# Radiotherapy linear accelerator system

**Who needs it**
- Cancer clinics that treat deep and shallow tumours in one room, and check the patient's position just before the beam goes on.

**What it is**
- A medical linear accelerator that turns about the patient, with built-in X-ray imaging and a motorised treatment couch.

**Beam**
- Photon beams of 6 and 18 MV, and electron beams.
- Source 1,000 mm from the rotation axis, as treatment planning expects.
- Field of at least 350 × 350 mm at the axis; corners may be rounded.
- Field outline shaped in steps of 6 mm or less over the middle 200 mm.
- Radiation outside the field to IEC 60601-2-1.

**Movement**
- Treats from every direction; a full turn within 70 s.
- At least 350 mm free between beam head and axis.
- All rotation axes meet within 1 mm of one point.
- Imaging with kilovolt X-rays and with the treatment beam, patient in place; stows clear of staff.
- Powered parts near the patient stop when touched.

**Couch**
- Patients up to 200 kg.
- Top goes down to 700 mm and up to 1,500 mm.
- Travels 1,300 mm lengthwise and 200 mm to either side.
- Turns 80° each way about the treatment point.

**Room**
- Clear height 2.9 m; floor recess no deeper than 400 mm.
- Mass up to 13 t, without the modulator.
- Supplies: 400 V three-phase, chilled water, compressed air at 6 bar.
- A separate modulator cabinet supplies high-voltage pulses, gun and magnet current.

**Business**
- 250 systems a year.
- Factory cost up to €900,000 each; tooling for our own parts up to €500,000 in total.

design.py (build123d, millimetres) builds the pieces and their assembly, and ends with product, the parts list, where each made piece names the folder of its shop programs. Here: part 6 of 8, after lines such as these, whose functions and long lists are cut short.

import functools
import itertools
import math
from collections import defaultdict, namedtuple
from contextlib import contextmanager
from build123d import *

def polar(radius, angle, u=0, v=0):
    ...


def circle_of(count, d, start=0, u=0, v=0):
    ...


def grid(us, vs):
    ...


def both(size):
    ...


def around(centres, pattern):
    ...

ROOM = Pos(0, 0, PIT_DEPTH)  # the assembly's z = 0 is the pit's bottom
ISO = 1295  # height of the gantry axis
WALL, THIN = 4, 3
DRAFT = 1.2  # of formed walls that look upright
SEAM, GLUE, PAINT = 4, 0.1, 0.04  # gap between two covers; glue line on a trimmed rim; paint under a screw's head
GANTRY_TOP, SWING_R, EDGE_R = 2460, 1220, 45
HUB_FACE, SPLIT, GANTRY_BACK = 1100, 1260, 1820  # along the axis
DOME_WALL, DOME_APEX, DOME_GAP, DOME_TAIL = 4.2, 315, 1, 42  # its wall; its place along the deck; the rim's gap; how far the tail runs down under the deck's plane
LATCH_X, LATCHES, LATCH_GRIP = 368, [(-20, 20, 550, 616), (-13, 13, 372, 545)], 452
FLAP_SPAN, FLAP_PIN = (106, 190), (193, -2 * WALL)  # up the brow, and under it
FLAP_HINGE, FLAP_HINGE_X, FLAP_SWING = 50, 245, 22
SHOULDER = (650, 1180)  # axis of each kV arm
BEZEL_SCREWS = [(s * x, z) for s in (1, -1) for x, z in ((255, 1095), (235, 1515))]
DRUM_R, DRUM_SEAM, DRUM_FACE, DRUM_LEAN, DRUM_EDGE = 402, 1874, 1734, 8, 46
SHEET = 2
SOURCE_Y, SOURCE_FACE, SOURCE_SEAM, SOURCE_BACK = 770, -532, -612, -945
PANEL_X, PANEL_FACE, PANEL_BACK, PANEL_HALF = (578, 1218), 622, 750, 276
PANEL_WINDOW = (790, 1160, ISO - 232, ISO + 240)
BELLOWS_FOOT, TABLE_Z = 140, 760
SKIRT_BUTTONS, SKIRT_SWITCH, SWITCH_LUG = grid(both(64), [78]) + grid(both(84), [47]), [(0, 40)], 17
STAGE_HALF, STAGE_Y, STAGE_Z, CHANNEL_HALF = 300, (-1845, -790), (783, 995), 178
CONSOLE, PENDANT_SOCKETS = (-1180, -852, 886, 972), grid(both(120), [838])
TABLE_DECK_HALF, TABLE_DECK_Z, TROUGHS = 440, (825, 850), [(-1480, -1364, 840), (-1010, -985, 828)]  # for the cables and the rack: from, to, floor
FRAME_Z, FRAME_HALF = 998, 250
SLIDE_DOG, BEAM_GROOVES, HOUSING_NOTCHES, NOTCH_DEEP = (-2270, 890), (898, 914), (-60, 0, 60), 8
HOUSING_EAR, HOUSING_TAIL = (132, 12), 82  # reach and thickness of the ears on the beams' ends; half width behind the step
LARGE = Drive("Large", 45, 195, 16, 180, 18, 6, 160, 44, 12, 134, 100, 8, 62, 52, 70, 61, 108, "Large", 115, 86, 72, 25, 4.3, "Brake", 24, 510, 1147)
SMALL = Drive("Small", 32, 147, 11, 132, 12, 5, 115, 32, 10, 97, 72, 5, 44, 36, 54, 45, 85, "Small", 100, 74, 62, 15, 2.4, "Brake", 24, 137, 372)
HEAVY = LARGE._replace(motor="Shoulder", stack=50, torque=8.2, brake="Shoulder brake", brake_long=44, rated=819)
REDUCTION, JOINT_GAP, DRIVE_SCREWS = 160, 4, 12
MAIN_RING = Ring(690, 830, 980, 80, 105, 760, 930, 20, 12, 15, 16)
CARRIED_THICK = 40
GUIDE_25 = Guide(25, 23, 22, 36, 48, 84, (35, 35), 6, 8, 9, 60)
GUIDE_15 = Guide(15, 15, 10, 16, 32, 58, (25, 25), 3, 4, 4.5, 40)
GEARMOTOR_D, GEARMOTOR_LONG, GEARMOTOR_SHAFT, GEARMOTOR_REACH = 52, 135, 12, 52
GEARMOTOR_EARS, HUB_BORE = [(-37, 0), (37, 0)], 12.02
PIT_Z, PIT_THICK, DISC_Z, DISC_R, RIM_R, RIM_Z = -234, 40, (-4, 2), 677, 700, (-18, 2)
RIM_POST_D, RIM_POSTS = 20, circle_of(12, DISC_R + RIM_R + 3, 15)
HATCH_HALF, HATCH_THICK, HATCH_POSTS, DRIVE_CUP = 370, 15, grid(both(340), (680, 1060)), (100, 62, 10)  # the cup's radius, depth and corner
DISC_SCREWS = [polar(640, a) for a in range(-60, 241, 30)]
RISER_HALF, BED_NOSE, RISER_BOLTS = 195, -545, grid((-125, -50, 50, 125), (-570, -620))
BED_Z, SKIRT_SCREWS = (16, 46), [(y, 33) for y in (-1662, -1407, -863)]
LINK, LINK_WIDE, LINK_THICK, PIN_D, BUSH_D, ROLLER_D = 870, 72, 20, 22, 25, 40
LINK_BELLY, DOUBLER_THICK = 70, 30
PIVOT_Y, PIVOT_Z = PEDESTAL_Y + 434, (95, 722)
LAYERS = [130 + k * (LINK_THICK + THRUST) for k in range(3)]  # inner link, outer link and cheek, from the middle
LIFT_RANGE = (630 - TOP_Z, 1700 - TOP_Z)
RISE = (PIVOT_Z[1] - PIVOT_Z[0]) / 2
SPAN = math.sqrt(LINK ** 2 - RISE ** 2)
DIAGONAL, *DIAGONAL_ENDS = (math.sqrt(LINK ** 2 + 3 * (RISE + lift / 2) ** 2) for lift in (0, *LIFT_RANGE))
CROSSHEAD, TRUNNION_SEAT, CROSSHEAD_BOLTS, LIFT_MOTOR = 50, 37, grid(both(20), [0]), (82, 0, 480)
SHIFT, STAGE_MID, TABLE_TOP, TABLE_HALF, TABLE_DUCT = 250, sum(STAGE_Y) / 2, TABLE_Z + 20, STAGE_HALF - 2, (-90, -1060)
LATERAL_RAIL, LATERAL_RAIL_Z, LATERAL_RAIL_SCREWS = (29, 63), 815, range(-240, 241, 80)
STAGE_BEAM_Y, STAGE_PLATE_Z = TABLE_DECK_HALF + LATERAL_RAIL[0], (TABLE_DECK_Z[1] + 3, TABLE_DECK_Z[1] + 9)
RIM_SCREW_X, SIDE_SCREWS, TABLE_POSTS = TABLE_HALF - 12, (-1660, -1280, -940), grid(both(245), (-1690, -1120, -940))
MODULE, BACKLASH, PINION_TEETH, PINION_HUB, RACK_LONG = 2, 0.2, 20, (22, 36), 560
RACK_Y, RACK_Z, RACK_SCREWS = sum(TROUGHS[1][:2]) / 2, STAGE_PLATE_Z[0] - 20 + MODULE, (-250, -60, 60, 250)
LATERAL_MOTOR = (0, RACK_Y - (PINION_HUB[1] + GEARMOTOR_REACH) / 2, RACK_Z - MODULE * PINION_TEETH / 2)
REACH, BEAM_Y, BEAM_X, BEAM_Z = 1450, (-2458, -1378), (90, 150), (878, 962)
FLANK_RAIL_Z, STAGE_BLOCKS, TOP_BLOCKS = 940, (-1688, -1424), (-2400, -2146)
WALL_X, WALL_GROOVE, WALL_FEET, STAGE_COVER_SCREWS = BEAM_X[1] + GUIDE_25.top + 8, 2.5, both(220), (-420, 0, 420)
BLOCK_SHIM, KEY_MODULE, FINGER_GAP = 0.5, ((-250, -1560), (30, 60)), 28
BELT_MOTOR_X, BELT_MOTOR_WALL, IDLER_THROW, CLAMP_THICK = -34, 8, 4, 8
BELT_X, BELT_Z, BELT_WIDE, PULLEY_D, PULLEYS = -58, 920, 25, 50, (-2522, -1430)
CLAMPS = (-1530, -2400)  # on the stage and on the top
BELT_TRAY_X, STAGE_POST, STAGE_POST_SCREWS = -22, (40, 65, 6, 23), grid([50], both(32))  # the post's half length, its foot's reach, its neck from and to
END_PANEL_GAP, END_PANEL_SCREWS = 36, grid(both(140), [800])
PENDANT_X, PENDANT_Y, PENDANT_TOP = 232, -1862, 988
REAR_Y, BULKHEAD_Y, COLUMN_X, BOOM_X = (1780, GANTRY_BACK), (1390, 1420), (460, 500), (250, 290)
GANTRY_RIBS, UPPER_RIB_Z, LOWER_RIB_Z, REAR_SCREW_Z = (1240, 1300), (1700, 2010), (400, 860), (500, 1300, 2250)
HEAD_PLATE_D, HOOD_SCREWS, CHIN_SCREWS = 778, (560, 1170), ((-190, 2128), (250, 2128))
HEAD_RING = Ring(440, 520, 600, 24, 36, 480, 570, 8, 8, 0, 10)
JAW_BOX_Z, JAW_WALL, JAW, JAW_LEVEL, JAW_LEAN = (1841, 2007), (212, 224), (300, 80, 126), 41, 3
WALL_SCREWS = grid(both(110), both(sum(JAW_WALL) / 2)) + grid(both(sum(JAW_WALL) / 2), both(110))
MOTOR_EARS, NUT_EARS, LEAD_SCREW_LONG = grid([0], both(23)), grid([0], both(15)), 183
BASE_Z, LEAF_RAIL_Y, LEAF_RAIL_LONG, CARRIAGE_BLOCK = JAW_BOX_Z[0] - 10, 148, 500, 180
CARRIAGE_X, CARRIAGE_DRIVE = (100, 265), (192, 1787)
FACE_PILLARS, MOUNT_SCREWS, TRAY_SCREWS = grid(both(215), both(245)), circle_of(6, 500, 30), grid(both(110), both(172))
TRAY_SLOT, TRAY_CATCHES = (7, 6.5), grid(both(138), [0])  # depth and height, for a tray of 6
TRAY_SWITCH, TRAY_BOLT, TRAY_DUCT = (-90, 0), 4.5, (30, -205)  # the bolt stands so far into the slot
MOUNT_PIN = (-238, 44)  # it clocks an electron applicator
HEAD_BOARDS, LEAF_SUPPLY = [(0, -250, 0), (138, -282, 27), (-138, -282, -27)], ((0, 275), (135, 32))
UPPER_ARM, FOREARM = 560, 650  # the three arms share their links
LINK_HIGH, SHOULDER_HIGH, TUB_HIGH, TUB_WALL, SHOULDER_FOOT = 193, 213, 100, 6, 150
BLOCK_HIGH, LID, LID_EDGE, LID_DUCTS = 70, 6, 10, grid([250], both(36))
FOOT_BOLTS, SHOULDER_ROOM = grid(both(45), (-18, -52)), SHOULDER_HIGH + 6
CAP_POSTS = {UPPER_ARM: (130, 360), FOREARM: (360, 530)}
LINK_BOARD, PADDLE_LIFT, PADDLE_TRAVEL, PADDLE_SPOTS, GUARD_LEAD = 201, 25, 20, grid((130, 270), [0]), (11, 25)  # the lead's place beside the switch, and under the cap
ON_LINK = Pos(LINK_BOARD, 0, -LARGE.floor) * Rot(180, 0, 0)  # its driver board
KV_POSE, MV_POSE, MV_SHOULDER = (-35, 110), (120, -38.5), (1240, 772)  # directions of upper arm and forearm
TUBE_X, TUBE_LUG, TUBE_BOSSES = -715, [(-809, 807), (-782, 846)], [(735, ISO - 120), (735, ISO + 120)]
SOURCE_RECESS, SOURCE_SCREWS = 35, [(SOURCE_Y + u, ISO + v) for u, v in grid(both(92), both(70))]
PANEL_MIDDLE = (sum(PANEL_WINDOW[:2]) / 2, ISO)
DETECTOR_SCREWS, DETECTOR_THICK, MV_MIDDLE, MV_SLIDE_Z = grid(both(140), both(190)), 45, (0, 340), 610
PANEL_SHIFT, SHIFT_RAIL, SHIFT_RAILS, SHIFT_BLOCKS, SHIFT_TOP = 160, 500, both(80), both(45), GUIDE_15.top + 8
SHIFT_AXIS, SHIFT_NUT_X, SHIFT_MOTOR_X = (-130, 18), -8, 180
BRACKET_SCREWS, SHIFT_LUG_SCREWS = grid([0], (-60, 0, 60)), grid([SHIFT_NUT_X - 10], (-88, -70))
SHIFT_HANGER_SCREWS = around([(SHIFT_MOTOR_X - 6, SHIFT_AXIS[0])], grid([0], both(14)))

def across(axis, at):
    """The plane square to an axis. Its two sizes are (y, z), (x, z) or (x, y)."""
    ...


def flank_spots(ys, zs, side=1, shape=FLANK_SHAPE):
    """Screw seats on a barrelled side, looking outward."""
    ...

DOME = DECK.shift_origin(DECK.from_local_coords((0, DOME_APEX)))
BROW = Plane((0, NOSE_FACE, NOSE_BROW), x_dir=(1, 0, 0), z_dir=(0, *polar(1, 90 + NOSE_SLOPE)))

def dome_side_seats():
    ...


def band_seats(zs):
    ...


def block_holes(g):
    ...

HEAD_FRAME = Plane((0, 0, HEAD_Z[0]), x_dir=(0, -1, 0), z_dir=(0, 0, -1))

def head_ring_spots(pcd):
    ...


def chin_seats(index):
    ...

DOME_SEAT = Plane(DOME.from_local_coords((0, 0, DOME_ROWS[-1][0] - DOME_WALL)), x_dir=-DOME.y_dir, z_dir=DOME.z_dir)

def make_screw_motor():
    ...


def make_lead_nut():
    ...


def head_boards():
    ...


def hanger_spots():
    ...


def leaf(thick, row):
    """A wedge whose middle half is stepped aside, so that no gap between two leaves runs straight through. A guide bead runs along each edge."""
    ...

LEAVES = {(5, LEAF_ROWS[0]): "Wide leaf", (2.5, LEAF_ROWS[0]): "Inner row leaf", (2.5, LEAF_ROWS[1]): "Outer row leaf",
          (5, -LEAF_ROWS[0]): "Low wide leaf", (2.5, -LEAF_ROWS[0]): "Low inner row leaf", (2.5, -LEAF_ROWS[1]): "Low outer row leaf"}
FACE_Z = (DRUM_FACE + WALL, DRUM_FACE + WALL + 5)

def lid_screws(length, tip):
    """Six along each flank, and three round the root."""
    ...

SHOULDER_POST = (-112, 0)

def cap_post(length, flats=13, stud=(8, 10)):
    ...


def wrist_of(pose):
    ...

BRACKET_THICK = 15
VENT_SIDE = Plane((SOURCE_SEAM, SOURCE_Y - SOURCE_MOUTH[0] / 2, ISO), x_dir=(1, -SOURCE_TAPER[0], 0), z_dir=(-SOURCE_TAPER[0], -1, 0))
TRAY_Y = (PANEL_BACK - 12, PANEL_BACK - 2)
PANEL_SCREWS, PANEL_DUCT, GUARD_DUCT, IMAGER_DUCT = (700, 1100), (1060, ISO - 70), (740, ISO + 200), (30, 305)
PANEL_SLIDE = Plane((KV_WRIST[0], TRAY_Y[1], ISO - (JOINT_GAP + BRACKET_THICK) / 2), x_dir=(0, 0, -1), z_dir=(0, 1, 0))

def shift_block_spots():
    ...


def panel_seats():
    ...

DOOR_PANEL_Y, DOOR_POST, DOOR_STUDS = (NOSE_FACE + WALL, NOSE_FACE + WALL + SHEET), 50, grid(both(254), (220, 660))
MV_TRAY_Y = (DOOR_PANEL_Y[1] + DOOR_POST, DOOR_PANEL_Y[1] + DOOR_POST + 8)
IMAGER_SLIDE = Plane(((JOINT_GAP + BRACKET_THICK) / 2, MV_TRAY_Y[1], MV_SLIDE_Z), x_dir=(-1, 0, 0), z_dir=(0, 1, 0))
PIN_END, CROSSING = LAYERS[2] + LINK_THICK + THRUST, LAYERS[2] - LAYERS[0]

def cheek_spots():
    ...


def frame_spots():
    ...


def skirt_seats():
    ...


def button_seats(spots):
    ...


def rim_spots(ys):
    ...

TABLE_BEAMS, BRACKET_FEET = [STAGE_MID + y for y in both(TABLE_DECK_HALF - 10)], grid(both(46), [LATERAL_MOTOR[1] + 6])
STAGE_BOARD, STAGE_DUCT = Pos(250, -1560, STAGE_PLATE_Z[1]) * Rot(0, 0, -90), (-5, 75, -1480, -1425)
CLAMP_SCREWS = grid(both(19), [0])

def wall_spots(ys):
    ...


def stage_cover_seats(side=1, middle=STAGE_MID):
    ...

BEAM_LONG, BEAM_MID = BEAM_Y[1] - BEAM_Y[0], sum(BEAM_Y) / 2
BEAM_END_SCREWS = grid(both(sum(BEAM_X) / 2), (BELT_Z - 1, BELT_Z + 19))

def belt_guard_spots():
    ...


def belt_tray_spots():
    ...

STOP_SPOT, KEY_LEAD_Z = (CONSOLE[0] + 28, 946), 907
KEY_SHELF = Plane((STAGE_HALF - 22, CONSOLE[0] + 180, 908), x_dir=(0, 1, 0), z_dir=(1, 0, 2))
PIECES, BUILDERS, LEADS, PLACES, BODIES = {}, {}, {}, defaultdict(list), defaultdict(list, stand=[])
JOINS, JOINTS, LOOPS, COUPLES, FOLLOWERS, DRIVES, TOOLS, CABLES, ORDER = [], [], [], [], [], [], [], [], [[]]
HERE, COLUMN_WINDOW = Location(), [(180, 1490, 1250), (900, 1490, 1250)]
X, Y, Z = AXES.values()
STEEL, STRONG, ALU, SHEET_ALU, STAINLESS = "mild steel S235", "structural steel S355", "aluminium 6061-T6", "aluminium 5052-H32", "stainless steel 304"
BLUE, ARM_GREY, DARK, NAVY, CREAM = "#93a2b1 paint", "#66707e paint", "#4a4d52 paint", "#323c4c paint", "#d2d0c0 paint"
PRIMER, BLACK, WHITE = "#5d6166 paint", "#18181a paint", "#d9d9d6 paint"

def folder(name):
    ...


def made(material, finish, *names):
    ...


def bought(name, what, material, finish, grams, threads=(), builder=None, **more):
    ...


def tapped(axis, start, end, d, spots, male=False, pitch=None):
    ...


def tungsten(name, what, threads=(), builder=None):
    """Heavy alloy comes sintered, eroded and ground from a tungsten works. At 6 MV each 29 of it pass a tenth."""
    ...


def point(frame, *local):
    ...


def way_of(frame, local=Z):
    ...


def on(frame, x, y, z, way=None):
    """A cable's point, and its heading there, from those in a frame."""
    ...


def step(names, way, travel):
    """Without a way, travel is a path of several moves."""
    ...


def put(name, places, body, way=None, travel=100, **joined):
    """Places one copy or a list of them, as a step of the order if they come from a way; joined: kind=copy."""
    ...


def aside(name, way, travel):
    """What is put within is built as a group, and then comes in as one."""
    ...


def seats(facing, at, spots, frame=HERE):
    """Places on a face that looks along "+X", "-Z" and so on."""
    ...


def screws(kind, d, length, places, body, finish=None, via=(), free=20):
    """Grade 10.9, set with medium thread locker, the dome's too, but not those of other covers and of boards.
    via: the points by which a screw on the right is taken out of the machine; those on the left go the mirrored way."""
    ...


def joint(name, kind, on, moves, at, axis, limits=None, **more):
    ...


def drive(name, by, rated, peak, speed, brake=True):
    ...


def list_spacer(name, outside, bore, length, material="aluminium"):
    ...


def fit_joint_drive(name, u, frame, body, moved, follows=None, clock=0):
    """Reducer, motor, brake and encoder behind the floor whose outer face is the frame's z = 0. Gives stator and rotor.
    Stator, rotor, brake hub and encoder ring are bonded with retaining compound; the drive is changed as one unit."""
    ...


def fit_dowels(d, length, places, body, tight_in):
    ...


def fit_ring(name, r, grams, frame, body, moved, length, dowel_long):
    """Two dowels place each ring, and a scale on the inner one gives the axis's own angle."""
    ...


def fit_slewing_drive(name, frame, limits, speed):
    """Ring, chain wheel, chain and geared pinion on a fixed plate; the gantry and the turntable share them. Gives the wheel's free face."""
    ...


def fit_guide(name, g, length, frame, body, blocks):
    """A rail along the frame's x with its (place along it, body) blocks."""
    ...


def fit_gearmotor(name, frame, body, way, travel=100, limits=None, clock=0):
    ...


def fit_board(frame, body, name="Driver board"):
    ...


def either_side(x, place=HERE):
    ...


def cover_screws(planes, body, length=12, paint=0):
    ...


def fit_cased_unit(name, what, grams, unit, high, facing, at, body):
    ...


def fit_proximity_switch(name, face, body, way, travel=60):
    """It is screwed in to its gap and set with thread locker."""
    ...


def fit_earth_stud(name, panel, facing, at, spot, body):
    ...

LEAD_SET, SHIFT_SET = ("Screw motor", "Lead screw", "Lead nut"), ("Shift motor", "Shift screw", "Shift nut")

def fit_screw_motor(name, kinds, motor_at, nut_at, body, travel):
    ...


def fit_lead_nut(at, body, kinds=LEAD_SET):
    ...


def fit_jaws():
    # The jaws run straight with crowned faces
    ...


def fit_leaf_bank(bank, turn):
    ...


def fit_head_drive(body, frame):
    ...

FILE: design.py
def fit_collimator():
    made(ALU, "#b9b08a paint", "Collimator top", "Collimator base", "Jaw wall", "Carriage lug", "Motor hanger", "Leaf motor plate", "Face pillar")
    made(ALU, BLACK, "Carriage cheek")
    made("steel C45", "blackened steel", "Carriage roof", "Carriage floor")  # their tracks are wiped with dry lubricant
    for (thick, row), name in LEAVES.items():
        tungsten(name, f"multileaf collimator blade {thick} thick, slot at {row}", builder=(leaf, thick, row))
    made(STRONG, "blackened steel", "Head sprocket")
    made(STEEL, "nickel", "Face plate")
    made("PC", "clear", "Crosshair window")
    what = "48 V 30 W gear motor, 240 rpm, with encoder and potentiometer, self-locking lead screw 10 x 2 and flanged nut"
    bought("Screw motor", what, "steel", "blackened steel", 280, tapped("Z", 0, 8, 4, MOTOR_EARS))
    bought("Lead screw", what, "steel", "bright steel", 100)
    bought("Lead nut", what, "bronze", "bronze", 60)
    what = "12 V 1.2 W gear motor 8 mm with encoder, M5 nose and self-locking lead screw with its nut"
    bought("Leaf motor", what, "steel", "bright steel", 12, tapped("X", CARRIAGE_X[1] + 6, CARRIAGE_X[1], 5, [(0, 0)], True))
    bought("Leaf nut", what, "PEEK", "#c9b48a plastic", 0.3)
    body, frame = "collimator", HEAD_FRAME.location
    fit_ring("Head", HEAD_RING, (12000, 15000), frame, "gantry", body, 50, 32)
    fit_head_drive(body, frame)
    with aside("jaw box", -Z, 200):
        put("Collimator top", HERE, body, Z)
        fit_jaws()
        screws("Countersunk", 6, 20, seats("+Z", JAW_BOX_Z[1] + 12, WALL_SCREWS), body)
    for x, y in head_ring_spots(HEAD_RING.inner_pcd):
        screws("Cap", 8, 30, seats("-Z", JAW_BOX_Z[1], [(x, y)]), body, via=[(3 * abs(x), 3 * y, JAW_BOX_Z[1] - 35)], free=5)
    put("Collimator base", HERE, body, -Z)
    screws("Cap", 6, 20, seats("-Z", BASE_Z, WALL_SCREWS), body)
    for y in both(LEAF_RAIL_Y):
        fit_guide("Leaf", GUIDE_15, LEAF_RAIL_LONG, Pos(0, y, BASE_Z) * Rot(180, 0, 0), body,
                  [(CARRIAGE_BLOCK, "leaf carriage A"), (-CARRIAGE_BLOCK, "leaf carriage B")])
    joint(body, "hinge", "gantry", body, point(frame, 0, 0, HEAD_RING.low / 2), -Z, both(165))
    fit_leaf_bank("A", 0)
    fit_leaf_bank("B", 180)
    screws("Cap", 5, 20, seats("+Z", JAW_BOX_Z[0], hanger_spots()), body, via=[(800, 190, 1880)])
    for place in head_boards():
        fit_board(place, body)
    fit_cased_unit("Leaf supply", "enclosed converter 48 V to 12 V 25 A with 120-channel leaf amplifier", 1300, LEAF_SUPPLY, 55, "-Z", BASE_Z, body)
    put("Face pillar", seats("+Z", FACE_Z[1], FACE_PILLARS), body, -Z)
    screws("Cap", 6, 20, seats("+Z", JAW_BOX_Z[0], FACE_PILLARS), body)
    face = put("Face plate", HERE, body, -Z)
    screws("Countersunk", 6, 16, seats("-Z", FACE_Z[0], FACE_PILLARS), body)
    put("Crosshair window", HERE, body, -Z, glue=face)
    TOOLS.append({"on": face, "at": point(ROOM, 0, 0, DRUM_FACE), "payload_kg": 15})


def fit_tray_mount():
    made(STEEL, "nickel", "Accessory mount", "Tray guide")
    what = "spring latch M8 with a bevelled bolt 5, 6 to 12 N, pull knob and 24 V switch that closes when the bolt is home"
    bought("Tray latch", what, "stainless steel", "stainless steel", 18, tapped("Z", TRAY_SLOT[0] - 25, 0, 8, [(0, 0)], True))
    bought("Tray bolt", what, "hardened steel", "blackened steel", 14)
    body = "collimator"
    with aside("accessory mount", -Z, 100):
        fit_dowels(10, 32, seats("-Z", DRUM_FACE - 1, [MOUNT_PIN]), body, put("Accessory mount", HERE, body, -Z))
    screws("Countersunk", 5, 20, seats("-Z", DRUM_FACE - 11, MOUNT_SCREWS), body)
    rear, front = guides = [Pos(0, side * TRAY_SCREWS[-1][1], DRUM_FACE - 19.5) * Rot(turn, 0, 0) for side, turn in ((1, 0), (-1, 180))]
    on_floor = lambda guide, spot: guide * Plane((spot[0], TRAY_SLOT[0] - 12.5, spot[1]), x_dir=X, z_dir=-Y).location
    for guide in guides:
        put("Tray guide", guide, body, -Z)
        screws("Cap", 8, 25, seats("+Y", 12.5, TRAY_CATCHES[:1], guide), body)
    screws("Cap", 5, 25, seats("-Z", DRUM_FACE - 27, TRAY_SCREWS), body)
    step([put(name, on_floor(rear, TRAY_CATCHES[1]), body) for name in ("Plunger body", "Plunger ball")], Y, 30)
    nose = on_floor(front, TRAY_CATCHES[1])
    latch = [put("Tray latch", nose, body), put("Tray bolt", nose, "tray bolt")]
    step(latch, -Y, 40)
    joint("tray bolt", "slide", body, "tray bolt", point(nose, 0, 0, -15), -Y, (0, TRAY_BOLT + 0.5), holds_by=latch)
    LEADS["tray latch"] = on(nose, -6.5, 0, -27, X)
    fit_proximity_switch("tray seated", on_floor(front, TRAY_SWITCH) * Pos(0, 0, -0.5), body, -Y)


def fit_guard_switches(seat, body):
    what = "limit switch 24 V with a sprung plunger of 15 N in a ball guide, NC contact that opens at 1 of its 20 travel, M8 stud, M16 x 1 neck"
    foot = TUB_HIGH + LID - LINK_HIGH
    bought("Guard switch", what, "aluminium", "black plastic", 70,
           tapped("Z", foot, foot - 10, 8, [(0, 0)], True) + tapped("Z", -THIN, PADDLE_LIFT - PADDLE_TRAVEL, 16, [(0, 0)], True, 1))
    bought("Guard plunger", what, "steel", "bright steel", 35, tapped("Z", PADDLE_LIFT, PADDLE_LIFT - 15, 5, [(0, 0)]))
    guard, away = body + " paddle", way_of(seat)
    for at in seats("+Z", 0, PADDLE_SPOTS, seat):
        switch = [put("Guard switch", at, body), put("Guard plunger", at, guard)]
        step(switch, away, 110)
    joint(guard, "slide", body, guard, point(seat, *PADDLE_SPOTS[0], 0), -away, (0, PADDLE_TRAVEL), holds_by=switch)


def fit_paddle(seat, body):
    guard, away = body + " paddle", way_of(seat)
    put("Button nut", seats("-Z", 0, PADDLE_SPOTS, seat), body, away, 40)
    put("Paddle", seat * Pos(0, 0, PADDLE_LIFT), guard, away, 20)
    screws("Countersunk", 5, 20, seats("+Z", PADDLE_LIFT + 8, PADDLE_SPOTS, seat), guard)


def fit_link_cap(name, length, tip, at, body, paddle=None):
    top, spots = at * Pos(0, 0, -LINK_HIGH), grid(CAP_POSTS[length], [0])
    away = way_of(at, -Z)
    fit_board(at * ON_LINK, body)
    put(name + " lid", at, body, away, 90)
    screws("Cap", 6, 20, seats("-Z", -TUB_HIGH - LID, lid_screws(length, tip), at), body)
    if paddle:
        fit_guard_switches(top * paddle, body)
    put("Cap post", seats("+Z", THIN, spots, top), body, away, 110)
    put(name + " cap", at, body, away, 230)
    screws("Button", 5, 12, seats("-Z", 0, spots, top), body)
    if paddle:
        fit_paddle(top * paddle, body)


def fit_cross_slide(hand, slide, thick, bracket, detector_at, after=None):
    """The detector on the front of its tray, which is `thick`, and rails and motor on the back; carriages, plate and nut on the wrist's bracket."""
    made(ALU, ARM_GREY, "Shift plate", "Shift lug", "Shift hanger")
    what = "48 V 30 W gear motor, 600 rpm, with CAN driver, encoder and potentiometer, self-locking lead screw 10 x 2 and flanged nut"
    bought("Shift motor", what, "steel", "blackened steel", 280, tapped("Z", 0, 8, 4, MOTOR_EARS), (make_screw_motor,))
    bought("Shift screw", what, "steel", "bright steel", 210)
    bought("Shift nut", what, "bronze", "bronze", 60, builder=(make_lead_nut,))
    name, tray, frame, up = hand + " shift", hand + " tray", slide.location, slide.z_dir
    motor_at, nut_at = (frame * Plane((x, *SHIFT_AXIS), x_dir=Z, z_dir=X).location for x in (SHIFT_MOTOR_X, SHIFT_NUT_X))
    put("Shift hanger", frame, tray, up)
    screws("Countersunk", 5, 20, seats("-Z", -thick, SHIFT_HANGER_SCREWS, frame), tray)
    put("Detector", detector_at, tray, -up)
    screws("Countersunk", 6, 20 if thick > 8 else 16, seats("-Z", -thick, DETECTOR_SCREWS, detector_at), tray, "zinc steel")
    for y in SHIFT_RAILS:
        fit_guide("Shift", GUIDE_15, SHIFT_RAIL, frame * Pos(0, y, 0), tray, [(x, hand) for x in SHIFT_BLOCKS])
    with aside(hand + " saddle", up, 60):
        put("Shift plate", frame, hand, up)
        put(bracket, HERE, hand, up)
        screws("Countersunk", 8, 25, seats("-Z", GUIDE_15.top, BRACKET_SCREWS, frame), hand)
        put("Shift lug", frame, hand, up)
        screws("Cap", 4, 12, seats("+Z", SHIFT_TOP + 6, SHIFT_LUG_SCREWS, frame), hand)
        fit_lead_nut(nut_at, hand, SHIFT_SET)
    screws("Cap", 3, 12, seats("+Z", SHIFT_TOP, shift_block_spots(), frame), hand)
    joint(name, "slide", hand, tray, point(frame, SHIFT_BLOCKS[0], SHIFT_RAILS[0], GUIDE_15.high), -slide.x_dir, both(PANEL_SHIFT), after=after)
    drive(name, fit_screw_motor(name, SHIFT_SET, motor_at, nut_at, tray, 380), 340, 680, 20, False)


# Where an arm's other axes stand for one to run right through. The MV arm's shoulder and elbow leave the nose only together.
CLEARED = {"kV source": {"shoulder": {"elbow": -40}, "wrist": {"elbow": -40}}, "kV panel": {"shoulder": {"elbow": -112}, "wrist": {"elbow": -40}},
           "MV panel": {"wrist": {"shoulder": -90, "elbow": 70}}}
# Centred on its beam, the MV detector goes from 800 under the isocentre to 35 over it, and the kV detector comes in until its cover is at the isocentre.
REACHED = {"kV source": (90, -128, 38), "kV panel": (92.5, -94.5, 92), "MV panel": (-64.3, 74.6, -100.3)}
MV_WAY_OUT, MV_RAISED = [(-11, 8.7, 2.3), (-21.7, 18, 3.7), (-44, 43.5, 0.5)], (-99.7, 82.2, -72.5)  # the door leaves the nose upright


def arm_pose(arm, angles):
    return {f"{arm} {axis}": angle for axis, angle in zip(("shoulder", "elbow", "wrist"), angles)}


def imaging_pose(*arms):
    return {name: angle for arm in arms for name, angle in arm_pose(arm, REACHED[arm]).items()}

def fit_arm(name, frame, pose, limits, way, feed, onward, outside=True):
    """Shoulder, elbow and wrist, with the cable's way to the shoulder and on from the wrist. Gives the seats of the wrist's screws."""
    upper, fore, hand, half = f"{name} upper arm", f"{name} forearm", name, JOINT_GAP / 2
    up, flip = way_of(frame), Rot(180, 0, 0)
    elbow, wrist = polar(UPPER_ARM, pose[0]), wrist_of(pose)
    base_at, upper_at = frame * Pos(0, 0, -half), frame * Pos(0, 0, half) * Rot(0, 0, pose[0]) * flip
    fore_at = frame * Pos(*elbow, -half) * Rot(0, 0, pose[1])
    with aside(f"{name} arm", way, 400):
        put("Shoulder block", base_at, "gantry", up)
        motors = [fit_joint_drive(f"{name} shoulder", HEAVY, base_at, "gantry", upper, clock=pose[0])]
        put("Upper arm", upper_at, upper, up)
        screws("Cap", 8, 25, seats("-Z", -LARGE.floor, circle_of(DRIVE_SCREWS, LARGE.out_pcd), upper_at), upper)
        motors.append(fit_joint_drive(f"{name} elbow", LARGE, upper_at * Pos(UPPER_ARM, 0, 0), upper, fore, clock=pose[0] - pose[1]))
        put("Forearm", fore_at, fore, -up)
        screws("Cap", 8, 25, seats("-Z", -LARGE.floor, circle_of(DRIVE_SCREWS, LARGE.out_pcd), fore_at), fore)
        motors.append(fit_joint_drive(f"{name} wrist", SMALL, fore_at * Pos(FOREARM, 0, 0), fore, hand, clock=-pose[1]))
        fit_link_cap("Upper arm", UPPER_ARM, LARGE, upper_at, upper, Pos(UPPER_ARM, 0, 0) * Rot(0, 180, 0) if outside else None)
        fit_link_cap("Forearm", FOREARM, SMALL, fore_at, fore, flip if outside else None)
        put("Shoulder post", base_at * Pos(*SHOULDER_POST, THIN - SHOULDER_HIGH), "gantry", -up, 30)
        put("Shoulder cap", base_at, "gantry", -up, 150)
        screws("Button", 5, 12, seats("-Z", -SHOULDER_HIGH - 2 * PAINT, [SHOULDER_POST], base_at), "gantry")
    screws("Cap", 12, 60, seats("-X", -SHOULDER_FOOT - (40 if outside else 30), FOOT_BOLTS, base_at), "gantry",
           via=[(330, 1200, 990), (330, -900, 990)] if outside else [(x, y + 20, z) for x, y, z in COLUMN_WINDOW])
    axes = zip(("shoulder", "elbow", "wrist"), ("gantry", upper, fore), (upper, fore, hand), ((0, 0), elbow, wrist), limits, motors, (HEAVY, LARGE, SMALL))
    for axis, on, moves, at, limit, motor, u in axes:
        clear = {f"{name} {other}": angle for other, angle in CLEARED[name].get(axis, {}).items()}
        joint(f"{name} {axis}", "hinge", on, moves, point(frame, *at, 0), up, limit, after=clear)
        drive(f"{name} {axis}", motor, u.rated, u.peak, 15)
    wire_arm(name, base_at, upper_at, fore_at, feed, onward, outside)
    return seats("+Z", half + BRACKET_THICK, circle_of(DRIVE_SCREWS, SMALL.out_pcd, 0, *wrist), frame)


SOURCE_FRAME = Plane((-SHOULDER[0], SHOULDER[1], ISO), x_dir=-X, z_dir=Z).location
PANEL_FRAME = Plane((*SHOULDER, ISO), x_dir=X, z_dir=-Z).location
IMAGER_FRAME = Plane((0, *MV_SHOULDER), x_dir=-Y, z_dir=X).location


def fit_kv_arms():
    made(ALU, ARM_GREY, "Shoulder block", "Upper arm lid", "Forearm lid", "Source bracket", "Panel bracket", "Imager bracket", "Panel tray")
    made("aluminium A356", ARM_GREY, "Upper arm", "Forearm")
    made("ABS", ARM_GREY, "Upper arm cap", "Forearm cap", "Paddle")
    made("ABS", BLUE, "Shoulder cap", "Source housing", "Source cap", "Panel cover", "Panel rim", "Panel rib")
    made("ABS", "#c9c9c4 plastic", "Panel window")
    made(SHEET_ALU, BLUE, "Vent panel")
    made("PA12", BLUE, "Cable guard")
    for name, length in (("Cap post", LINK_HIGH - THIN - LARGE.floor), ("Shoulder post", SHOULDER_HIGH - THIN - BLOCK_HIGH)):
        bought(name, f"hexagon standoff 13 x {length}, M5 inside and M8 outside", "aluminium", "aluminium", round(0.4 * length),
               tapped("Z", 0, 16, 5, [(0, 0)]) + tapped("Z", length, length + 10, 8, [(0, 0)], True), (cap_post, length))
    bought("Detector", "amorphous-silicon flat panel detector 400 x 300, 24 V 40 W", "aluminium and glass", "grey steel", 8000, tapped("Z", 0, 12, 6, DETECTOR_SCREWS))
    return (fit_arm("kV source", SOURCE_FRAME, KV_POSE, ((-15, 95), (-130, 5), (-72, 48)), -X,
                    [outlet(-60), (-200, 1500, 960), (-440, 1200, 1000, -X), (-570, 1180, 1010)], [(-860, 850, 1385), (-780, 808, 1400)]),
            fit_arm("kV panel", PANEL_FRAME, KV_POSE, ((-15, 125), (-130, 5), (-35, 110)), X,
                    [outlet(60), (200, 1500, 1000), (330, 1250, 1450), (450, 1190, 1555, X), (590, 1180, 1555, X)], [(930, 810, ISO - 50), (PANEL_DUCT[0] + 70, 790, ISO - 40)]))


def fit_touch_sensor(name, at, way, body, cover_copy):
    bought("Touch sensor", "self-adhesive capacitive guard sensor 24 V, two safety outputs", "plastic", "black plastic", 15)
    seat = Plane(at, x_dir=Z, z_dir=way).location
    put("Touch sensor", seat, body, way, 350, glue=cover_copy)
    LEADS[name + " guard"] = body, on(seat, 0, 0, 3, -Z)


def fit_kv_source(wrist_screws):
    body, face = "kV source", SOURCE_FACE - SOURCE_RECESS
    bought("X ray tube", "rotating-anode X-ray tube 150 kV in its housing, with blade collimator and two 75 kV plugs", "steel, lead and oil", "#5b5648 paint", 32000,
           tapped("X", face - THIN, face - THIN - 12, 5, SOURCE_SCREWS) + tapped("X", SOURCE_BACK + THIN, SOURCE_BACK + THIN + 12, 5, TUBE_BOSSES))
    put("Source bracket", HERE, body, Z)
    screws("Cap", 5, 25, wrist_screws, body)
    put("X ray tube", HERE, body, Z, 300)
    screws("Cap", 10, 60, seats("+Z", ISO + JOINT_GAP / 2 + BRACKET_THICK + 45, TUBE_LUG), body)
    with aside("source housing", -X, 400):
        housing = put("Source housing", HERE, body, -X)
        put("Vent panel", VENT_SIDE.location, body, Y, 60, glue=housing)
        put("Cable guard", HERE, body, -Z, 40, glue=housing)
        fit_touch_sensor(body, (SOURCE_BACK + THIN, SOURCE_Y - 100, ISO), X, body, housing)
    screws("Button", 5, 12, seats("-X", SOURCE_BACK, TUBE_BOSSES), body)
    put("Source cap", HERE, body, X)
    screws("Button", 5, 12, seats("+X", face, SOURCE_SCREWS), body, free=300)


def fit_kv_panel(wrist_screws):
    hand, body = "kV panel", "kV panel tray"
    with aside(body, -Y, 250):
        put("Panel tray", HERE, body, -Y)
        fit_cross_slide(hand, PANEL_SLIDE, TRAY_Y[1] - TRAY_Y[0], "Panel bracket", across("Y", TRAY_Y[0]).location * Pos(*PANEL_MIDDLE))
    screws("Cap", 5, 25, wrist_screws, hand)
    with aside("panel cover", -Y, 150):
        shell = put("Panel cover", HERE, body, -Y)
        put("Panel rim", HERE, body, -Y, glue=shell)
        put("Panel rib", HERE, body, -Y, glue=shell)
        put("Panel window", HERE, body, Y, 150, glue=shell)
        fit_touch_sensor(hand, (PANEL_WINDOW[0] - 55, PANEL_FACE + THIN, ISO), Y, body, shell)
    cover_screws(panel_seats(), body)


def fit_mv_arm():
    made(ALU, "aluminium", "Imager tray")
    made(SHEET_ALU, BLUE, "Door panel")
    PIECES.update({"Door stud": {"bought": "STUD M5x16"}, "Lock nut": {"bought": "ISO7040 M5"}})
    bought("Door post", f"hexagon standoff 8 x {DOOR_POST}, M5 inside and outside", "steel", "zinc steel", 21,
           tapped("Z", 0, 16, 5, [(0, 0)]) + tapped("Z", DOOR_POST, DOOR_POST + 16, 5, [(0, 0)], True), (cap_post, DOOR_POST, 8, (5, 16)))
    hand, body = "MV panel", "MV panel tray"
    wrist_screws = fit_arm(hand, IMAGER_FRAME, MV_POSE, ((-103, 0), (0, 135), (-125, 40)), -Y,
                           [outlet(-90), (-260, 1520, 900), (-310, 1400, 920, -Y), (-300, 1270, 802)], [(60, 950, 600), (40, 935, 470), (20, 900, 400)], outside=False)
    with aside("imager", -Y, 250):
        put("Imager tray", HERE, body, -Y)
        fit_cross_slide(hand, IMAGER_SLIDE, MV_TRAY_Y[1] - MV_TRAY_Y[0], "Imager bracket", Plane((MV_MIDDLE[0], MV_TRAY_Y[0], MV_MIDDLE[1]), x_dir=Z, z_dir=-Y).location,
                        imaging_pose(hand))
    screws("Cap", 5, 25, wrist_screws, hand)
    with aside("imager door", -Y, 120):
        panel = put("Door panel", HERE, body, -Y)
        put("Door stud", seats("+Y", DOOR_PANEL_Y[0], DOOR_STUDS), body, -Y, 30, press=panel)
        put("Door post", seats("+Y", DOOR_PANEL_Y[1], DOOR_STUDS), body, Y, 30)
        put("Imager door", HERE, body, -Y, 120, glue=panel)
        fit_touch_sensor(hand, (100, DOOR_PANEL_Y[1], MV_SLIDE_Z), Y, body, panel)
    for seat in seats("+Y", MV_TRAY_Y[1], DOOR_STUDS):
        step([put("Lock nut", seat, body)], None, [Y * 30, X * math.copysign(600, seat.position.X)])


def fit_drum(name, window, body, **joined):
    with aside(folder(name), -Z, 400):
        shell = put(name, HERE, body, Z, **joined)
        for way, turn in ((-X, 0), (X, 180)):
            put(window, Rot(0, 0, turn), body, way, 60, glue=shell)


def fit_brow_flap(nose):
    """The rising MV arm lifts the flap, and the hinges' springs shut it at any angle of the gantry."""
    what, body = f"bond-on spring hinge {FLAP_HINGE} long, closing with 0.3 N m, stops at 0 and {FLAP_SWING} degrees", "brow flap"
    bought("Hinge base", what, "stainless steel", "stainless steel", 28)
    bought("Hinge wing", what, "stainless steel", "stainless steel", 22)
    wings = []
    for pin in (BROW.location * Pos(x, *FLAP_PIN) for x in both(FLAP_HINGE_X)):
        wings.append(put("Hinge wing", pin, body))
        step([put("Hinge base", pin, "gantry", glue=nose), wings[-1]], -BROW.z_dir, 40)
    flap = put("Brow flap", BROW.location, body, BROW.z_dir, 40, glue=wings)
    joint(body, "hinge", "gantry", body, pin.position, -X, (0, FLAP_SWING))
    FOLLOWERS.append({"joint": body, "between": [flap, "Upper arm cap-1"], "toward": -1})


def fit_gantry_covers():
    made("ABS", BLUE, "Hood", "Dome", "Chin cover", "Neck cover", "Hub cover", "Nose cover", "Imager door", "Right flank cover", "Left flank cover",
         "Drum cover", "Collar", "Brow flap", "Pod back", "Pod top back")
    made("PA12", BLUE, "Hatch", "Latch lever")
    made("PA12", "#151517 plastic", "Cover latch", "Scale window", "Readout window")
    made("acrylic", "#0e0e10 plastic", "Bezel")
    made("acrylic", "#4a4c4e plastic", "Dial ring")
    made("acrylic", "#27282a plastic", "Dial face")
    body = "gantry"
    with aside("neck", None, [Y * -25, Z * -430, Y * -1900]):
        neck = put("Neck cover", HERE, body, Z)
        put("Hatch", HERE, body, -Y, 200, glue=neck)
    for name, side in (("Right", 1), ("Left", -1)):
        put(f"{name} flank cover", HERE, body, X * side, 700)
        cover_screws(flank_spots(GANTRY_RIBS[1:], UPPER_RIB_Z + LOWER_RIB_Z, side) + flank_spots([sum(REAR_Y) / 2], REAR_SCREW_Z, side), body, paint=PAINT)
    wrists = fit_kv_arms()
    with aside("chin", -Z, 450):
        chin = put("Chin cover", HERE, body, Z)
        fit_drum("Collar", "Scale window", body, glue=chin)
    cover_screws(chin_seats(0) + chin_seats(1), body, paint=PAINT)
    fit_drum("Drum cover", "Readout window", "collimator")
    fit_tray_mount()
    hub = put("Hub cover", HERE, body, -Y, 200)
    for name in ("Pod back", "Pod top back"):
        for way, turn in ((X, 0), (-X, 180)):
            put(name, Pos(0, SPLIT - SEAM + GLUE + THIN / 2, 0) * Rot(0, 0, turn), body, way, 60, glue=hub)
    screws("Countersunk", 5, 20, seats("-Y", HUB_FACE, BEZEL_SCREWS), body)
    put("Bezel", HERE, body, -Y, 30, glue=hub)  # on peelable tape, which frees the screws under it
    put("Dial ring", seats("-Y", HUB_FACE, [(0, ISO)]), body, -Y, 30, glue=hub)
    put("Dial face", HERE, body, -Y, 30, glue="Display-1")
    with aside("nose", -Y, 450):
        nose = put("Nose cover", HERE, body, -Y)
        fit_brow_flap(nose)
        for place in either_side(LATCH_X):
            put("Latch lever", place, body, -Y, 20, glue=put("Cover latch", place, body, Y, 450, glue=nose))  # screws hold the cover
    cover_screws(band_seats(UPPER_RIB_Z + LOWER_RIB_Z), body)
    fit_kv_source(wrists[0])
    fit_kv_panel(wrists[1])
    put("Hood", HERE, body, Z, 500)
    screws("Button", 5, 12, seats("+Z", GANTRY_TOP, grid(both(sum(BOOM_X) / 2), HOOD_SCREWS)), body)
    put("Dome", DOME.location, body, Z, 250)
    screws("Button", 8, 16, [DOME_SEAT.offset(DOME_WALL).location, *(DOME.location * seat.location for seat in dome_side_seats())], body)


def fit_turntable():
    made(STEEL, PRIMER, "Turntable wheel", "Wheel doubler", "Couch bed", "Bed doubler", "Bellows post")
    made(STEEL, CREAM, "Riser")
    made(STRONG, PRIMER, "Bed cheek")
    made(STEEL, "#2b2b2d paint", "Floor rim")
    made(ALU, WHITE, "Turntable disc")
    made(ALU, PRIMER, "Drive hatch")
    body = "turntable"
    seat = fit_slewing_drive(body, Pos(0, 0, PIT_Z) * Rot(0, 0, 90), both(95), 4)
    with aside("turntable wheel", Z, 300):
        spacer = put("Ring spacer", seat, body, Z)
        put("Wheel doubler", HERE, body, -Y, weld=[spacer, put("Turntable wheel", HERE, body, Z, weld=spacer)])
    screws("Cap", 20, 120, seats("+Z", DISC_Z[0] - CARRIED_THICK, circle_of(MAIN_RING.count, MAIN_RING.inner_pcd, MAIN_RING.start)), body)
    put("Floor rim", HERE, "stand", Z)
    screws("Countersunk", 6, 30, seats("+Z", RIM_Z[1], RIM_POSTS), "stand")
    put("Drive hatch", HERE, "stand", Z)
    screws("Countersunk", 6, 30, seats("+Z", RIM_Z[0] + HATCH_THICK, HATCH_POSTS), "stand")
    put("Turntable disc", HERE, body, Z)
    screws("Countersunk", 6, 16, seats("+Z", DISC_Z[1], DISC_SCREWS), body)


def fit_couch_bed():
    body = "turntable"
    put("Riser", HERE, body, Z)
    with aside("couch bed", Z, 200):
        bed = put("Couch bed", HERE, body, Z)
        cheeks = put("Bed cheek", layer(2), body, Z, weld=bed)
        for cheek, turn in zip(cheeks, (0, 180)):
            put("Bed doubler", Pos(0, 0, BED_Z[1] + DOUBLER_THICK / 2) * Rot(0, turn, 0), body, Z, weld=[bed, cheek])
        fit_earth_stud("couch", "Bed doubler-1", "+Z", BED_Z[1] + DOUBLER_THICK, (70, -785), body)
        put("Bellows post", seats("+Z", 0, frame_spots()), body, Z, weld=bed)
        fit_link_bushes(2, [(PIVOT_Y, PIVOT_Z[0])], cheeks, body)
    screws("Cap", 20, 80, seats("+Z", BED_Z[1], RISER_BOLTS), body)


def layer(index, place=HERE):
    """A scissor layer's place on the right and on the left."""
    return [Pos(x, 0, 0) * place for x in (LAYERS[index], -LAYERS[index] - LINK_THICK)]


def along_x(x, y, z):
    return Pos(x, y, z) * Plane.YZ.location


def outward(index, y, z):
    """A pivot's place on the inside of a layer, on the right and on the left."""
    return [Plane(side * LAYERS[index] + (0, y, z), z_dir=side).location for side in (X, -X)]


def fit_link_bushes(index, spots, plates, body):
    for plate_copy, *places in zip(plates, *(outward(index, *spot) for spot in spots)):
        put("Link bush", places, body, way_of(places[0]), 30, press=plate_copy)


def fit_scissor():
    made(STRONG, "zinc steel", "Scissor link", "Table cheek")
    made("alloy steel 42CrMo4", "bright steel", "Scissor shaft", "Scissor pin", "Trunnion")
    made(STEEL, "zinc steel", "Pin cap", "Inner tube", "Outer tube")
    made("steel C45", "zinc steel", "Crosshead")
    made("phosphor bronze", "bronze", "Scissor roller")
    what = "electric cylinder 50 kN, stroke 500: 48 V 1.1 kW servo motor with brake and encoder, gearbox 28 to 1, ball screw 40 x 10, backup nut, limit switches"
    foot, end = CROSSHEAD / 2, DIAGONAL - CROSSHEAD / 2
    bought("Lift cylinder", what, "steel and aluminium", "blackened steel", 24000, tapped("Z", foot, foot + 28, 10, CROSSHEAD_BOLTS))
    bought("Lift rod", what, "steel", "chrome", 5500, tapped("Z", end, end - 28, 10, CROSSHEAD_BOLTS))
    bought("Link bush", "PTFE-lined flanged steel bush 22 x 25 x 21.5, flange 34", "steel", "grey steel", 22)
    front, rear, (low, high), middle = PIVOT_Y, PIVOT_Y - SPAN, PIVOT_Z, PIVOT_Z[0] + RISE
    diagonal, crossings = Plane((0, rear, low), x_dir=X, z_dir=(0, SPAN, 2 * RISE)).location, [(0, front - SPAN / 2, z + RISE / 2) for z in (low, middle)]

    def fit_frame(body, index, tube_at, far):
        places = layer(index, Plane((0, *tube_at), x_dir=Vector(0, *far) - Vector(0, *tube_at), z_dir=X).location)
        with aside(body, Z, 700):
            tube = put(("Inner tube", "Outer tube")[index], along_x(0, *tube_at), body, Z)
            halfway = [(a + b) / 2 for a, b in zip(tube_at, far)]
            fit_link_bushes(index, (tube_at, halfway, far), put("Scissor link", places, body, Z, weld=tube), body)

    fit_frame("lower outer links", 1, (front, low), (rear, middle))
    fit_frame("lower inner links", 0, (front, middle), (rear, low))
    with aside("lift drive", Z, 700):
        cylinder = [put("Lift cylinder", diagonal, "lift cylinder"), put("Lift rod", diagonal, "lift rod")]
        step(cylinder, Z, 100)
        for body, place in (("lift cylinder", diagonal * Rot(180, 0, 0)), ("lift rod", diagonal * Pos(0, 0, DIAGONAL))):
            put("Crosshead", place, body, way_of(place), 30)
            screws("Cap", 10, 75, seats("+Z", CROSSHEAD / 2, CROSSHEAD_BOLTS, place), body)
    fit_frame("upper inner links", 0, (rear, middle), (front, high))
    fit_frame("upper outer links", 1, (rear, high), (front, middle))
    fit_link_bushes(2, [(front, high)], put("Table cheek", layer(2), "lift table", Z), "lift table")
    for side in (X, -X):
        for at, body, gap in zip(crossings, ("lower inner links", "upper inner links"), (Y * 700, Y * -700)):
            seat = Plane(side * LAYERS[0] + at, z_dir=side).location
            step([put("Scissor pin", seat, body)], None, [side * -55, gap])
            put("Pin cap", seat * Pos(0, 0, CROSSING), body, side, 20)
            screws("Button", 8, 16, [seat * Pos(0, 0, CROSSING + 4)], body)
    for y, z, body, filled in ((rear, low, "lift cylinder", [1, 2]), (front, high, "lift rod", [1]), (front, low, "turntable", []),
                               (front, middle, "lower inner links", [2]), (rear, middle, "upper inner links", [2]), (rear, high, "upper outer links", [2])):
        for index in filled:
            for place, side in zip(outward(index, y, z), (X, -X)):
                put("Scissor roller", place, body, side if index == 2 else Y if y == front else -Y, 60)
        if body in ("lift cylinder", "lift rod"):
            for side in (X, -X):
                seat = Plane(side * PIN_END + Vector(0, y, z), z_dir=-side).location
                put("Trunnion", seat, body, side, 110)
                screws("Cap", 10, 120, seats("-Z", -5, [(0, 0)], seat), body)
        else:
            put("Scissor shaft", along_x(-PIN_END, y, z), body, -X, 2 * PIN_END + 10)
            put("Pin cap", along_x(PIN_END, y, z), body, X, 20)
            screws("Button", 8, 16, [along_x(PIN_END + 4, y, z)], body)
    joint("couch lift", "slide", "turntable", "lift table", (0, front, high), Z, LIFT_RANGE)
    for body, carrier, at in (("lower outer links", "turntable", (0, front, low)), ("lower inner links", "lower outer links", crossings[0]),
                              ("upper outer links", "lower inner links", (0, front, middle)), ("upper inner links", "lower outer links", (0, rear, middle)),
                              ("lift cylinder", "lower inner links", (0, rear, low))):
        joint(body, "hinge", carrier, body, at, X)
    joint("lift rod", "slide", "lift cylinder", "lift rod", point(diagonal, 0, 0, 750), way_of(diagonal), [length - DIAGONAL for length in DIAGONAL_ENDS])
    track = {"type": "slot", "along": Y}
    LOOPS.extend({"between": pair, "at": point(ROOM, *at), "axis": X, **kind} for pair, at, kind in (
        (["turntable", "lift cylinder"], (0, rear, low), track), (["upper outer links", "upper inner links"], crossings[1], {}),
        (["upper inner links", "lift rod"], (0, front, high), {}), (["lift table", "lift rod"], (0, front, high), {}),
        (["lift table", "upper outer links"], (0, rear, high), track)))
    LEADS["couch lift"] = on(diagonal, *LIFT_MOTOR, -Z)
    drive("couch lift", cylinder, 6500, 13000, 25)


def fit_lift():
    made(ALU, CREAM, "Lift table", "Bellows frame")
    made("ABS", CREAM, "Skirt")
    bought("Bellows", "pleated lift-table bellows 1058 x 544, 18 pleats in three tiers", "fabric", "#cfccb9 plastic", 4500)
    fit_scissor()
    frame = put("Bellows frame", HERE, "turntable", Z, 700)
    screws("Button", 5, 12, seats("+Z", BELLOWS_FOOT, frame_spots()), "turntable")
    with aside("skirt", Z, 800):
        put("Skirt", HERE, "turntable", Z)
        for name, what, spots in (("Push button", "flat push button", SKIRT_BUTTONS), ("Rotary switch", "rotary switch", SKIRT_SWITCH)):
            bought(name, what + " 16 mm, 24 V 3 A", "plastic", "black plastic", 14, tapped("Z", 0, -14, 16, [(0, 0)], True, 1))
            faces = button_seats(spots)
            put(name, [f.location for f in faces], "turntable", faces[0].z_dir, 40)
            put("Button nut", [f.offset(-WALL).location for f in faces], "turntable", -faces[0].z_dir, 40)
    cover_screws(skirt_seats(), "turntable")
    bellows = put("Bellows", HERE, "turntable", Z, 700, glue=frame)  # both rims are on hook-and-loop tape and peel off for service
    fit_lateral_slide(bellows)


def stage_ends():
    """The front and the rear of the stage, each looking outward along its y."""
    return [Pos(0, STAGE_MID, 0) * Rot(0, 0, turn) for turn in (0, 180)]


def fit_lateral_slide(bellows):
    made("steel C45", "blackened steel", "Lateral pinion", "Lateral rack")
    made(ALU, CREAM, "Table beam", "Table side", "Stage wall")
    made(ALU, "aluminium", "Motor bracket", "Stage beam", "Stage plate")
    made("ABS", "#d2d0c0 plastic", "Table deck")
    what, rail_screws = "telescopic ball rail 63 x 29, 596 long, 20 kN and 1800 N m, with end stops at 252 each way", grid(LATERAL_RAIL_SCREWS, [0])
    bought("Lateral rail", what, "bearing steel", "grey steel", 4600)
    bought("Lateral slider", what, "bearing steel", "ground steel", 2900, tapped("Y", 0, 18, 8, rail_screws))
    list_spacer("Table post", 16, 6.6, TABLE_DECK_Z[0] - TABLE_TOP)
    body, frame, (low, high) = "lift table", Plane(LATERAL_MOTOR, x_dir=X, z_dir=Y).location, STAGE_PLATE_Z
    with aside(body, Z, 250):
        put("Lift table", HERE, body, Z, glue=bellows)
        with aside("lateral drive", Z, 100):
            put("Motor bracket", HERE, body, Z)
            motor = fit_gearmotor("lateral pinion", frame, body, -Y)
            screws("Cap", 5, 20, seats("+Z", 12, GEARMOTOR_EARS, frame), body)
            pinion = put("Lateral pinion", frame, "lateral pinion", Y)
            screws("Set", 5, 8, seats("+X", GEARMOTOR_SHAFT / 2 + 7, [(0, 29)], frame), "lateral pinion")
        screws("Countersunk", 6, 30, seats("-Z", TABLE_Z, BRACKET_FEET), body)
    screws("Countersunk", 10, 35, seats("+Z", TABLE_TOP, cheek_spots()), body)
    put("Table side", either_side(RIM_SCREW_X), body, Z)
    put("Table post", seats("+Z", TABLE_TOP, TABLE_POSTS), body, Z)
    put("Table deck", HERE, body, Z)
    screws("Countersunk", 6, 80, seats("+Z", TABLE_DECK_Z[1], TABLE_POSTS), body)
    with aside("stage", Z, 100):
        put("Stage plate", HERE, "stage", Z)
        put("Stage wall", stage_ends(), "stage", Z)
        screws("Countersunk", 6, 16, seats("-Z", low, wall_spots(WALL_FEET)), "stage")
        put("Stage beam", stage_ends(), "stage", -Z)
        screws("Cap", 10, 60, seats("+Z", high + 30, wall_spots(both(STAGE_BEAM_Y + 10))), "stage", free=100)
        for end in stage_ends():
            at = end * Pos(0, TABLE_DECK_HALF, LATERAL_RAIL_Z)
            put("Lateral rail", at, "stage", -Z)
            screws("Countersunk", 8, 25, seats("-Y", LATERAL_RAIL[0] - 8, rail_screws, at), "stage")
            put("Lateral slider", at, body, X, 2 * STAGE_HALF)
            put("Table beam", end, body, -Z)
            screws("Countersunk", 8, 35, seats("-Y", -20, rail_screws, at), body)
        rack = put("Lateral rack", Plane((0, RACK_Y + 10, RACK_Z), x_dir=X, z_dir=Y).location, "stage", -Z)
        screws("Button", 5, 12, seats("+Z", high, grid(RACK_SCREWS, [RACK_Y])), "stage")
    screws("Countersunk", 8, 35, seats("-Z", TABLE_Z, rim_spots([*TABLE_BEAMS, *SIDE_SCREWS])), body)
    joint("couch lateral", "slide", body, "stage", (0, STAGE_MID + TABLE_DECK_HALF + 10, LATERAL_RAIL_Z), X, both(SHIFT))
    COUPLES.append({"follows": "lateral pinion", "drive": "couch lateral", "ratio": math.degrees(2 / MODULE / PINION_TEETH), "between": [pinion, rack]})
    drive("couch lateral", motor, 550, 1100, 40)

def fit_long_slide():
    made(ALU, "aluminium", "Stage belt post", "Top belt post")
    made(STEEL, "zinc steel", "Belt clamp", "Slide dog")
    made("steel DC01", CREAM, "Belt guard", "Belt tray")
    made(STAINLESS, "stainless steel", "Block shim")
    made("aluminium 6063-T6", CREAM, "Slide beam")
    made(ALU, CREAM, "Belt housing", "Beam end")
    bought("Drive pulley", "timing pulley AT5, 32 teeth, 25 wide, bore 12", "aluminium", "aluminium", 150, tapped("X", PULLEY_D / 2, 6, 5, [(0, 0)]))
    what = "flanged tension roller 50 with ball bearings on an eccentric hub"
    bought("Idler pulley", what, "aluminium", "aluminium", 150)
    bought("Idler hub", what, "steel", "bright steel", 190)
    bought("Toothed belt", "timing belt AT5, 25 wide, endless, 2345 long", "rubber", "black rubber", 190, flexible=True)
    with aside("middle slide", -Y, 500):
        frame = Plane((BELT_MOTOR_X, PULLEYS[0], BELT_Z), x_dir=Y, z_dir=-X).location
        put("Belt housing", HERE, "middle slide", Z)
        with aside("belt drive", Z, 100):
            motor = fit_gearmotor("belt pulley", frame, "middle slide", Z)
            pulley = put("Drive pulley", frame * Pos(0, 0, BELT_MOTOR_X - BELT_X), "belt pulley", -X)
            screws("Set", 5, 8, seats("+X", GEARMOTOR_SHAFT / 2 + 7, [(0, BELT_MOTOR_X - BELT_X)], frame), "belt pulley")
        screws("Cap", 5, 20, seats("+Z", BELT_MOTOR_WALL, GEARMOTOR_EARS, frame), "middle slide")
        for side, turn in ((1, 0), (-1, 180)):
            put("Slide beam", Pos(0, BEAM_MID, 0) * Rot(0, 0, turn), "middle slide", Y)
            put("Slide dog", Pos(side * (BEAM_X[1] + 5), 0, 0), "middle slide", X * side, 20)
            screws("Cap", 5, 20, seats("+X" if side > 0 else "-X", side * (BEAM_X[1] + 10), [SLIDE_DOG]), "middle slide")
            flank_rail = Plane((side * BEAM_X[1], BEAM_MID, FLANK_RAIL_Z), x_dir=Y, z_dir=X * side).location
            fit_guide("Long", GUIDE_25, BEAM_LONG, flank_rail, "middle slide", [(y - BEAM_MID, "stage") for y in STAGE_BLOCKS])
            top_rail = Plane((side * sum(BEAM_X) / 2, BEAM_MID, BEAM_Z[1]), x_dir=Y, z_dir=Z).location
            fit_guide("Long", GUIDE_25, BEAM_LONG, top_rail, "middle slide", [(y - BEAM_MID, "couch top") for y in TOP_BLOCKS])
        screws("Cap", 8, 30, seats("-Y", BEAM_Y[0] - HOUSING_EAR[1], BEAM_END_SCREWS), "middle slide")
        at = along_x(BELT_X, PULLEYS[1], BELT_Z)
        idler = [put("Idler hub", at, "middle slide"), put("Idler pulley", at, "belt idler")]
        step(idler, X, 30)
        screws("Cap", 10, 75, seats("+Z", 21, [(0, IDLER_THROW)], at), "middle slide")
        belt = put("Toothed belt", Pos(BELT_X, 0, 0), "middle slide")
        ORDER[-1].append({"put": [belt], "in_place": "wound"})
        foot, at = Pos(BELT_X, CLAMPS[0], STAGE_PLATE_Z[1]), Pos(BELT_X, CLAMPS[0], BELT_Z - PULLEY_D / 2)
        post = put("Stage belt post", foot, "stage", -Z)
        put("Belt clamp", at, "stage", X, 60)
        screws("Cap", 5, 20, seats("+Z", CLAMP_THICK, CLAMP_SCREWS, at), "stage")
        at = Pos(BELT_X, CLAMPS[1], BELT_Z + PULLEY_D / 2 - CLAMP_THICK)
        put("Belt clamp", at, "couch top", X, 60)
        carrier = put("Top belt post", Pos(BELT_X, CLAMPS[1], BELT_Z + PULLEY_D / 2 + 2.5), "couch top", Z)
        screws("Cap", 5, 20, seats("-Z", 0, CLAMP_SCREWS, at), "couch top")
        put("Belt tray", HERE, "middle slide", Y, 1150)
        screws("Button", 5, 12, seats("-Z", BEAM_Z[0] - SHEET, belt_tray_spots()), "middle slide")
        put("Beam end", HERE, "middle slide", Y)
        screws("Cap", 8, 25, seats("+Y", BEAM_Y[1] + 10, BEAM_END_SCREWS), "middle slide")
    put("Block shim", either_side(BEAM_X[1] + GUIDE_25.top + BLOCK_SHIM / 2), "stage", -Y, 420)
    for facing, x in zip(("-X", "+X"), both(WALL_X + 10)):
        screws("Cap", 6, 25, seats(facing, x, around(grid(STAGE_BLOCKS, [FLANK_RAIL_Z]), block_holes(GUIDE_25))), "stage")
    screws("Button", 5, 12, seats("+Z", STAGE_POST[2], STAGE_POST_SCREWS, foot), "stage", free=110)
    fit_board(STAGE_BOARD, "stage")
    fit_cased_unit("Key module", "CAN input module 24 V for four key matrices, with keyed plugs", 250, KEY_MODULE, 36, "+Z", STAGE_PLATE_Z[1], "stage")
    put("Belt guard", HERE, "middle slide", -Y, 1250)
    screws("Button", 5, 12, seats("+Z", BEAM_Z[1] + SHEET, belt_guard_spots()), "middle slide")
    joint("couch longitudinal", "slide", "stage", "couch top", (0, TOP_BLOCKS[1], FRAME_Z), Y, (0, REACH))
    joint("middle slide", "slide", "stage", "middle slide", (0, STAGE_BLOCKS[0], FLANK_RAIL_Z), Y, (0, REACH / 2))
    joint("belt idler", "hinge", "middle slide", "belt idler", (BELT_X, PULLEYS[1], BELT_Z), -X)
    COUPLES.extend([{"follows": "belt pulley", "drive": "couch longitudinal", "ratio": math.degrees(1 / PULLEY_D), "between": [pulley, carrier], "belt": belt},
                    {"follows": "middle slide", "drive": "belt pulley", "ratio": math.radians(PULLEY_D / 2), "between": [post, pulley], "belt": belt},
                    {"follows": "belt idler", "drive": "belt pulley", "between": [idler[1], pulley], "belt": belt}])
    drive("couch longitudinal", motor, 230, 460, 80)


def fit_stage_covers():
    made("ABS", CREAM, "Right stage cover", "Left stage cover")
    made(SHEET_ALU, CREAM, "Stage front panel", "Stage rear panel")
    made("rubber", "black rubber", "Rub strip")
    made("PA12", "#151517 plastic", "Right console", "Left console", "Pendant shell", "Pendant back", "Pendant hook")
    bought("Console keypad", "self-adhesive key strip, 8 keys, 24 V", "PC", "#dcdcd8 plastic", 20)
    bought("Pendant keypad", "keypad with contact foil, 23 keys, 24 V", "PC", "#3a3b3d plastic", 70)
    bought("Pendant socket", "keyed circular socket 16 mm with locking plug and cord grip, 14 ways", "brass", "nickel", 30, tapped("Z", 0, -9, 16, [(0, 0)], True, 1))
    list_spacer("Panel spacer", 12, 5.5, END_PANEL_GAP)
    inner = STAGE_BEAM_Y + 20 + END_PANEL_GAP
    for name, end in zip(("Stage front panel", "Stage rear panel"), stage_ends()):
        way = way_of(end, Y)
        put("Panel spacer", seats("-Y", inner, END_PANEL_SCREWS, end), "stage", way, 40)
        with aside(folder(name), way, 40):
            put(name, end, "stage", way, 40)
            if way == -Y:
                put("Pendant socket", seats("+Y", inner + THIN, PENDANT_SOCKETS, end), "stage", way, 30)
                put("Button nut", seats("+Y", inner, PENDANT_SOCKETS, end), "stage", -way, 30)
        screws("Cap", 5, 50, seats("+Y", inner + THIN, END_PANEL_SCREWS, end), "stage")
    for side, name, facing in ((1, "Right", "+X"), (-1, "Left", "-X")):
        out, flip = X * side, lambda v: Vector(side * v.X, v.Y, v.Z)
        skin = Pos(side * (STAGE_HALF + SHEET / 2) - SHEET / 2, 0, 0)
        with aside(f"{name.lower()} stage cover", out, 150):
            shell = put(f"{name} stage cover", HERE, "stage", out)
            console = put(f"{name} console", HERE, "stage", -out, 150, glue=shell)
            put("Console keypad", Plane(flip(KEY_SHELF.origin), x_dir=Y, z_dir=flip(KEY_SHELF.z_dir)).location, "stage", out, 60, glue=console)
            seat = seats(facing, side * (STAGE_HALF - WALL - 34), [STOP_SPOT])[0]
            put("Stop button", seat, "stage", out, 80)
            put("Button nut", seat * Pos(0, 0, -4), "stage", -out, 50)
            put("Rub strip", skin, "stage", out, 20, glue=shell)
        screws("Countersunk", 5, 20, [seat.location for seat in stage_cover_seats(side)], "stage", CREAM)
        hung = Pos(side * CHANNEL_HALF, STAGE_Y[0], PENDANT_TOP) * Rot(0, 0, side * DRAFT) * Pos(side * (PENDANT_X - CHANNEL_HALF), PENDANT_Y - STAGE_Y[0], 0) * Rot(90, 0, 0)
        hook = put("Pendant hook", hung, "stage", -Y, 30, glue=shell)
        with aside(f"{name.lower()} pendant", None, [Z * 9, out * 200]):
            case = put("Pendant shell", hung, "stage", -Y)
            put("Pendant keypad", hung, "stage", Y, 50, glue=case)
            put("Pendant back", hung, "stage", Y, 30, glue=case, rests=hook)
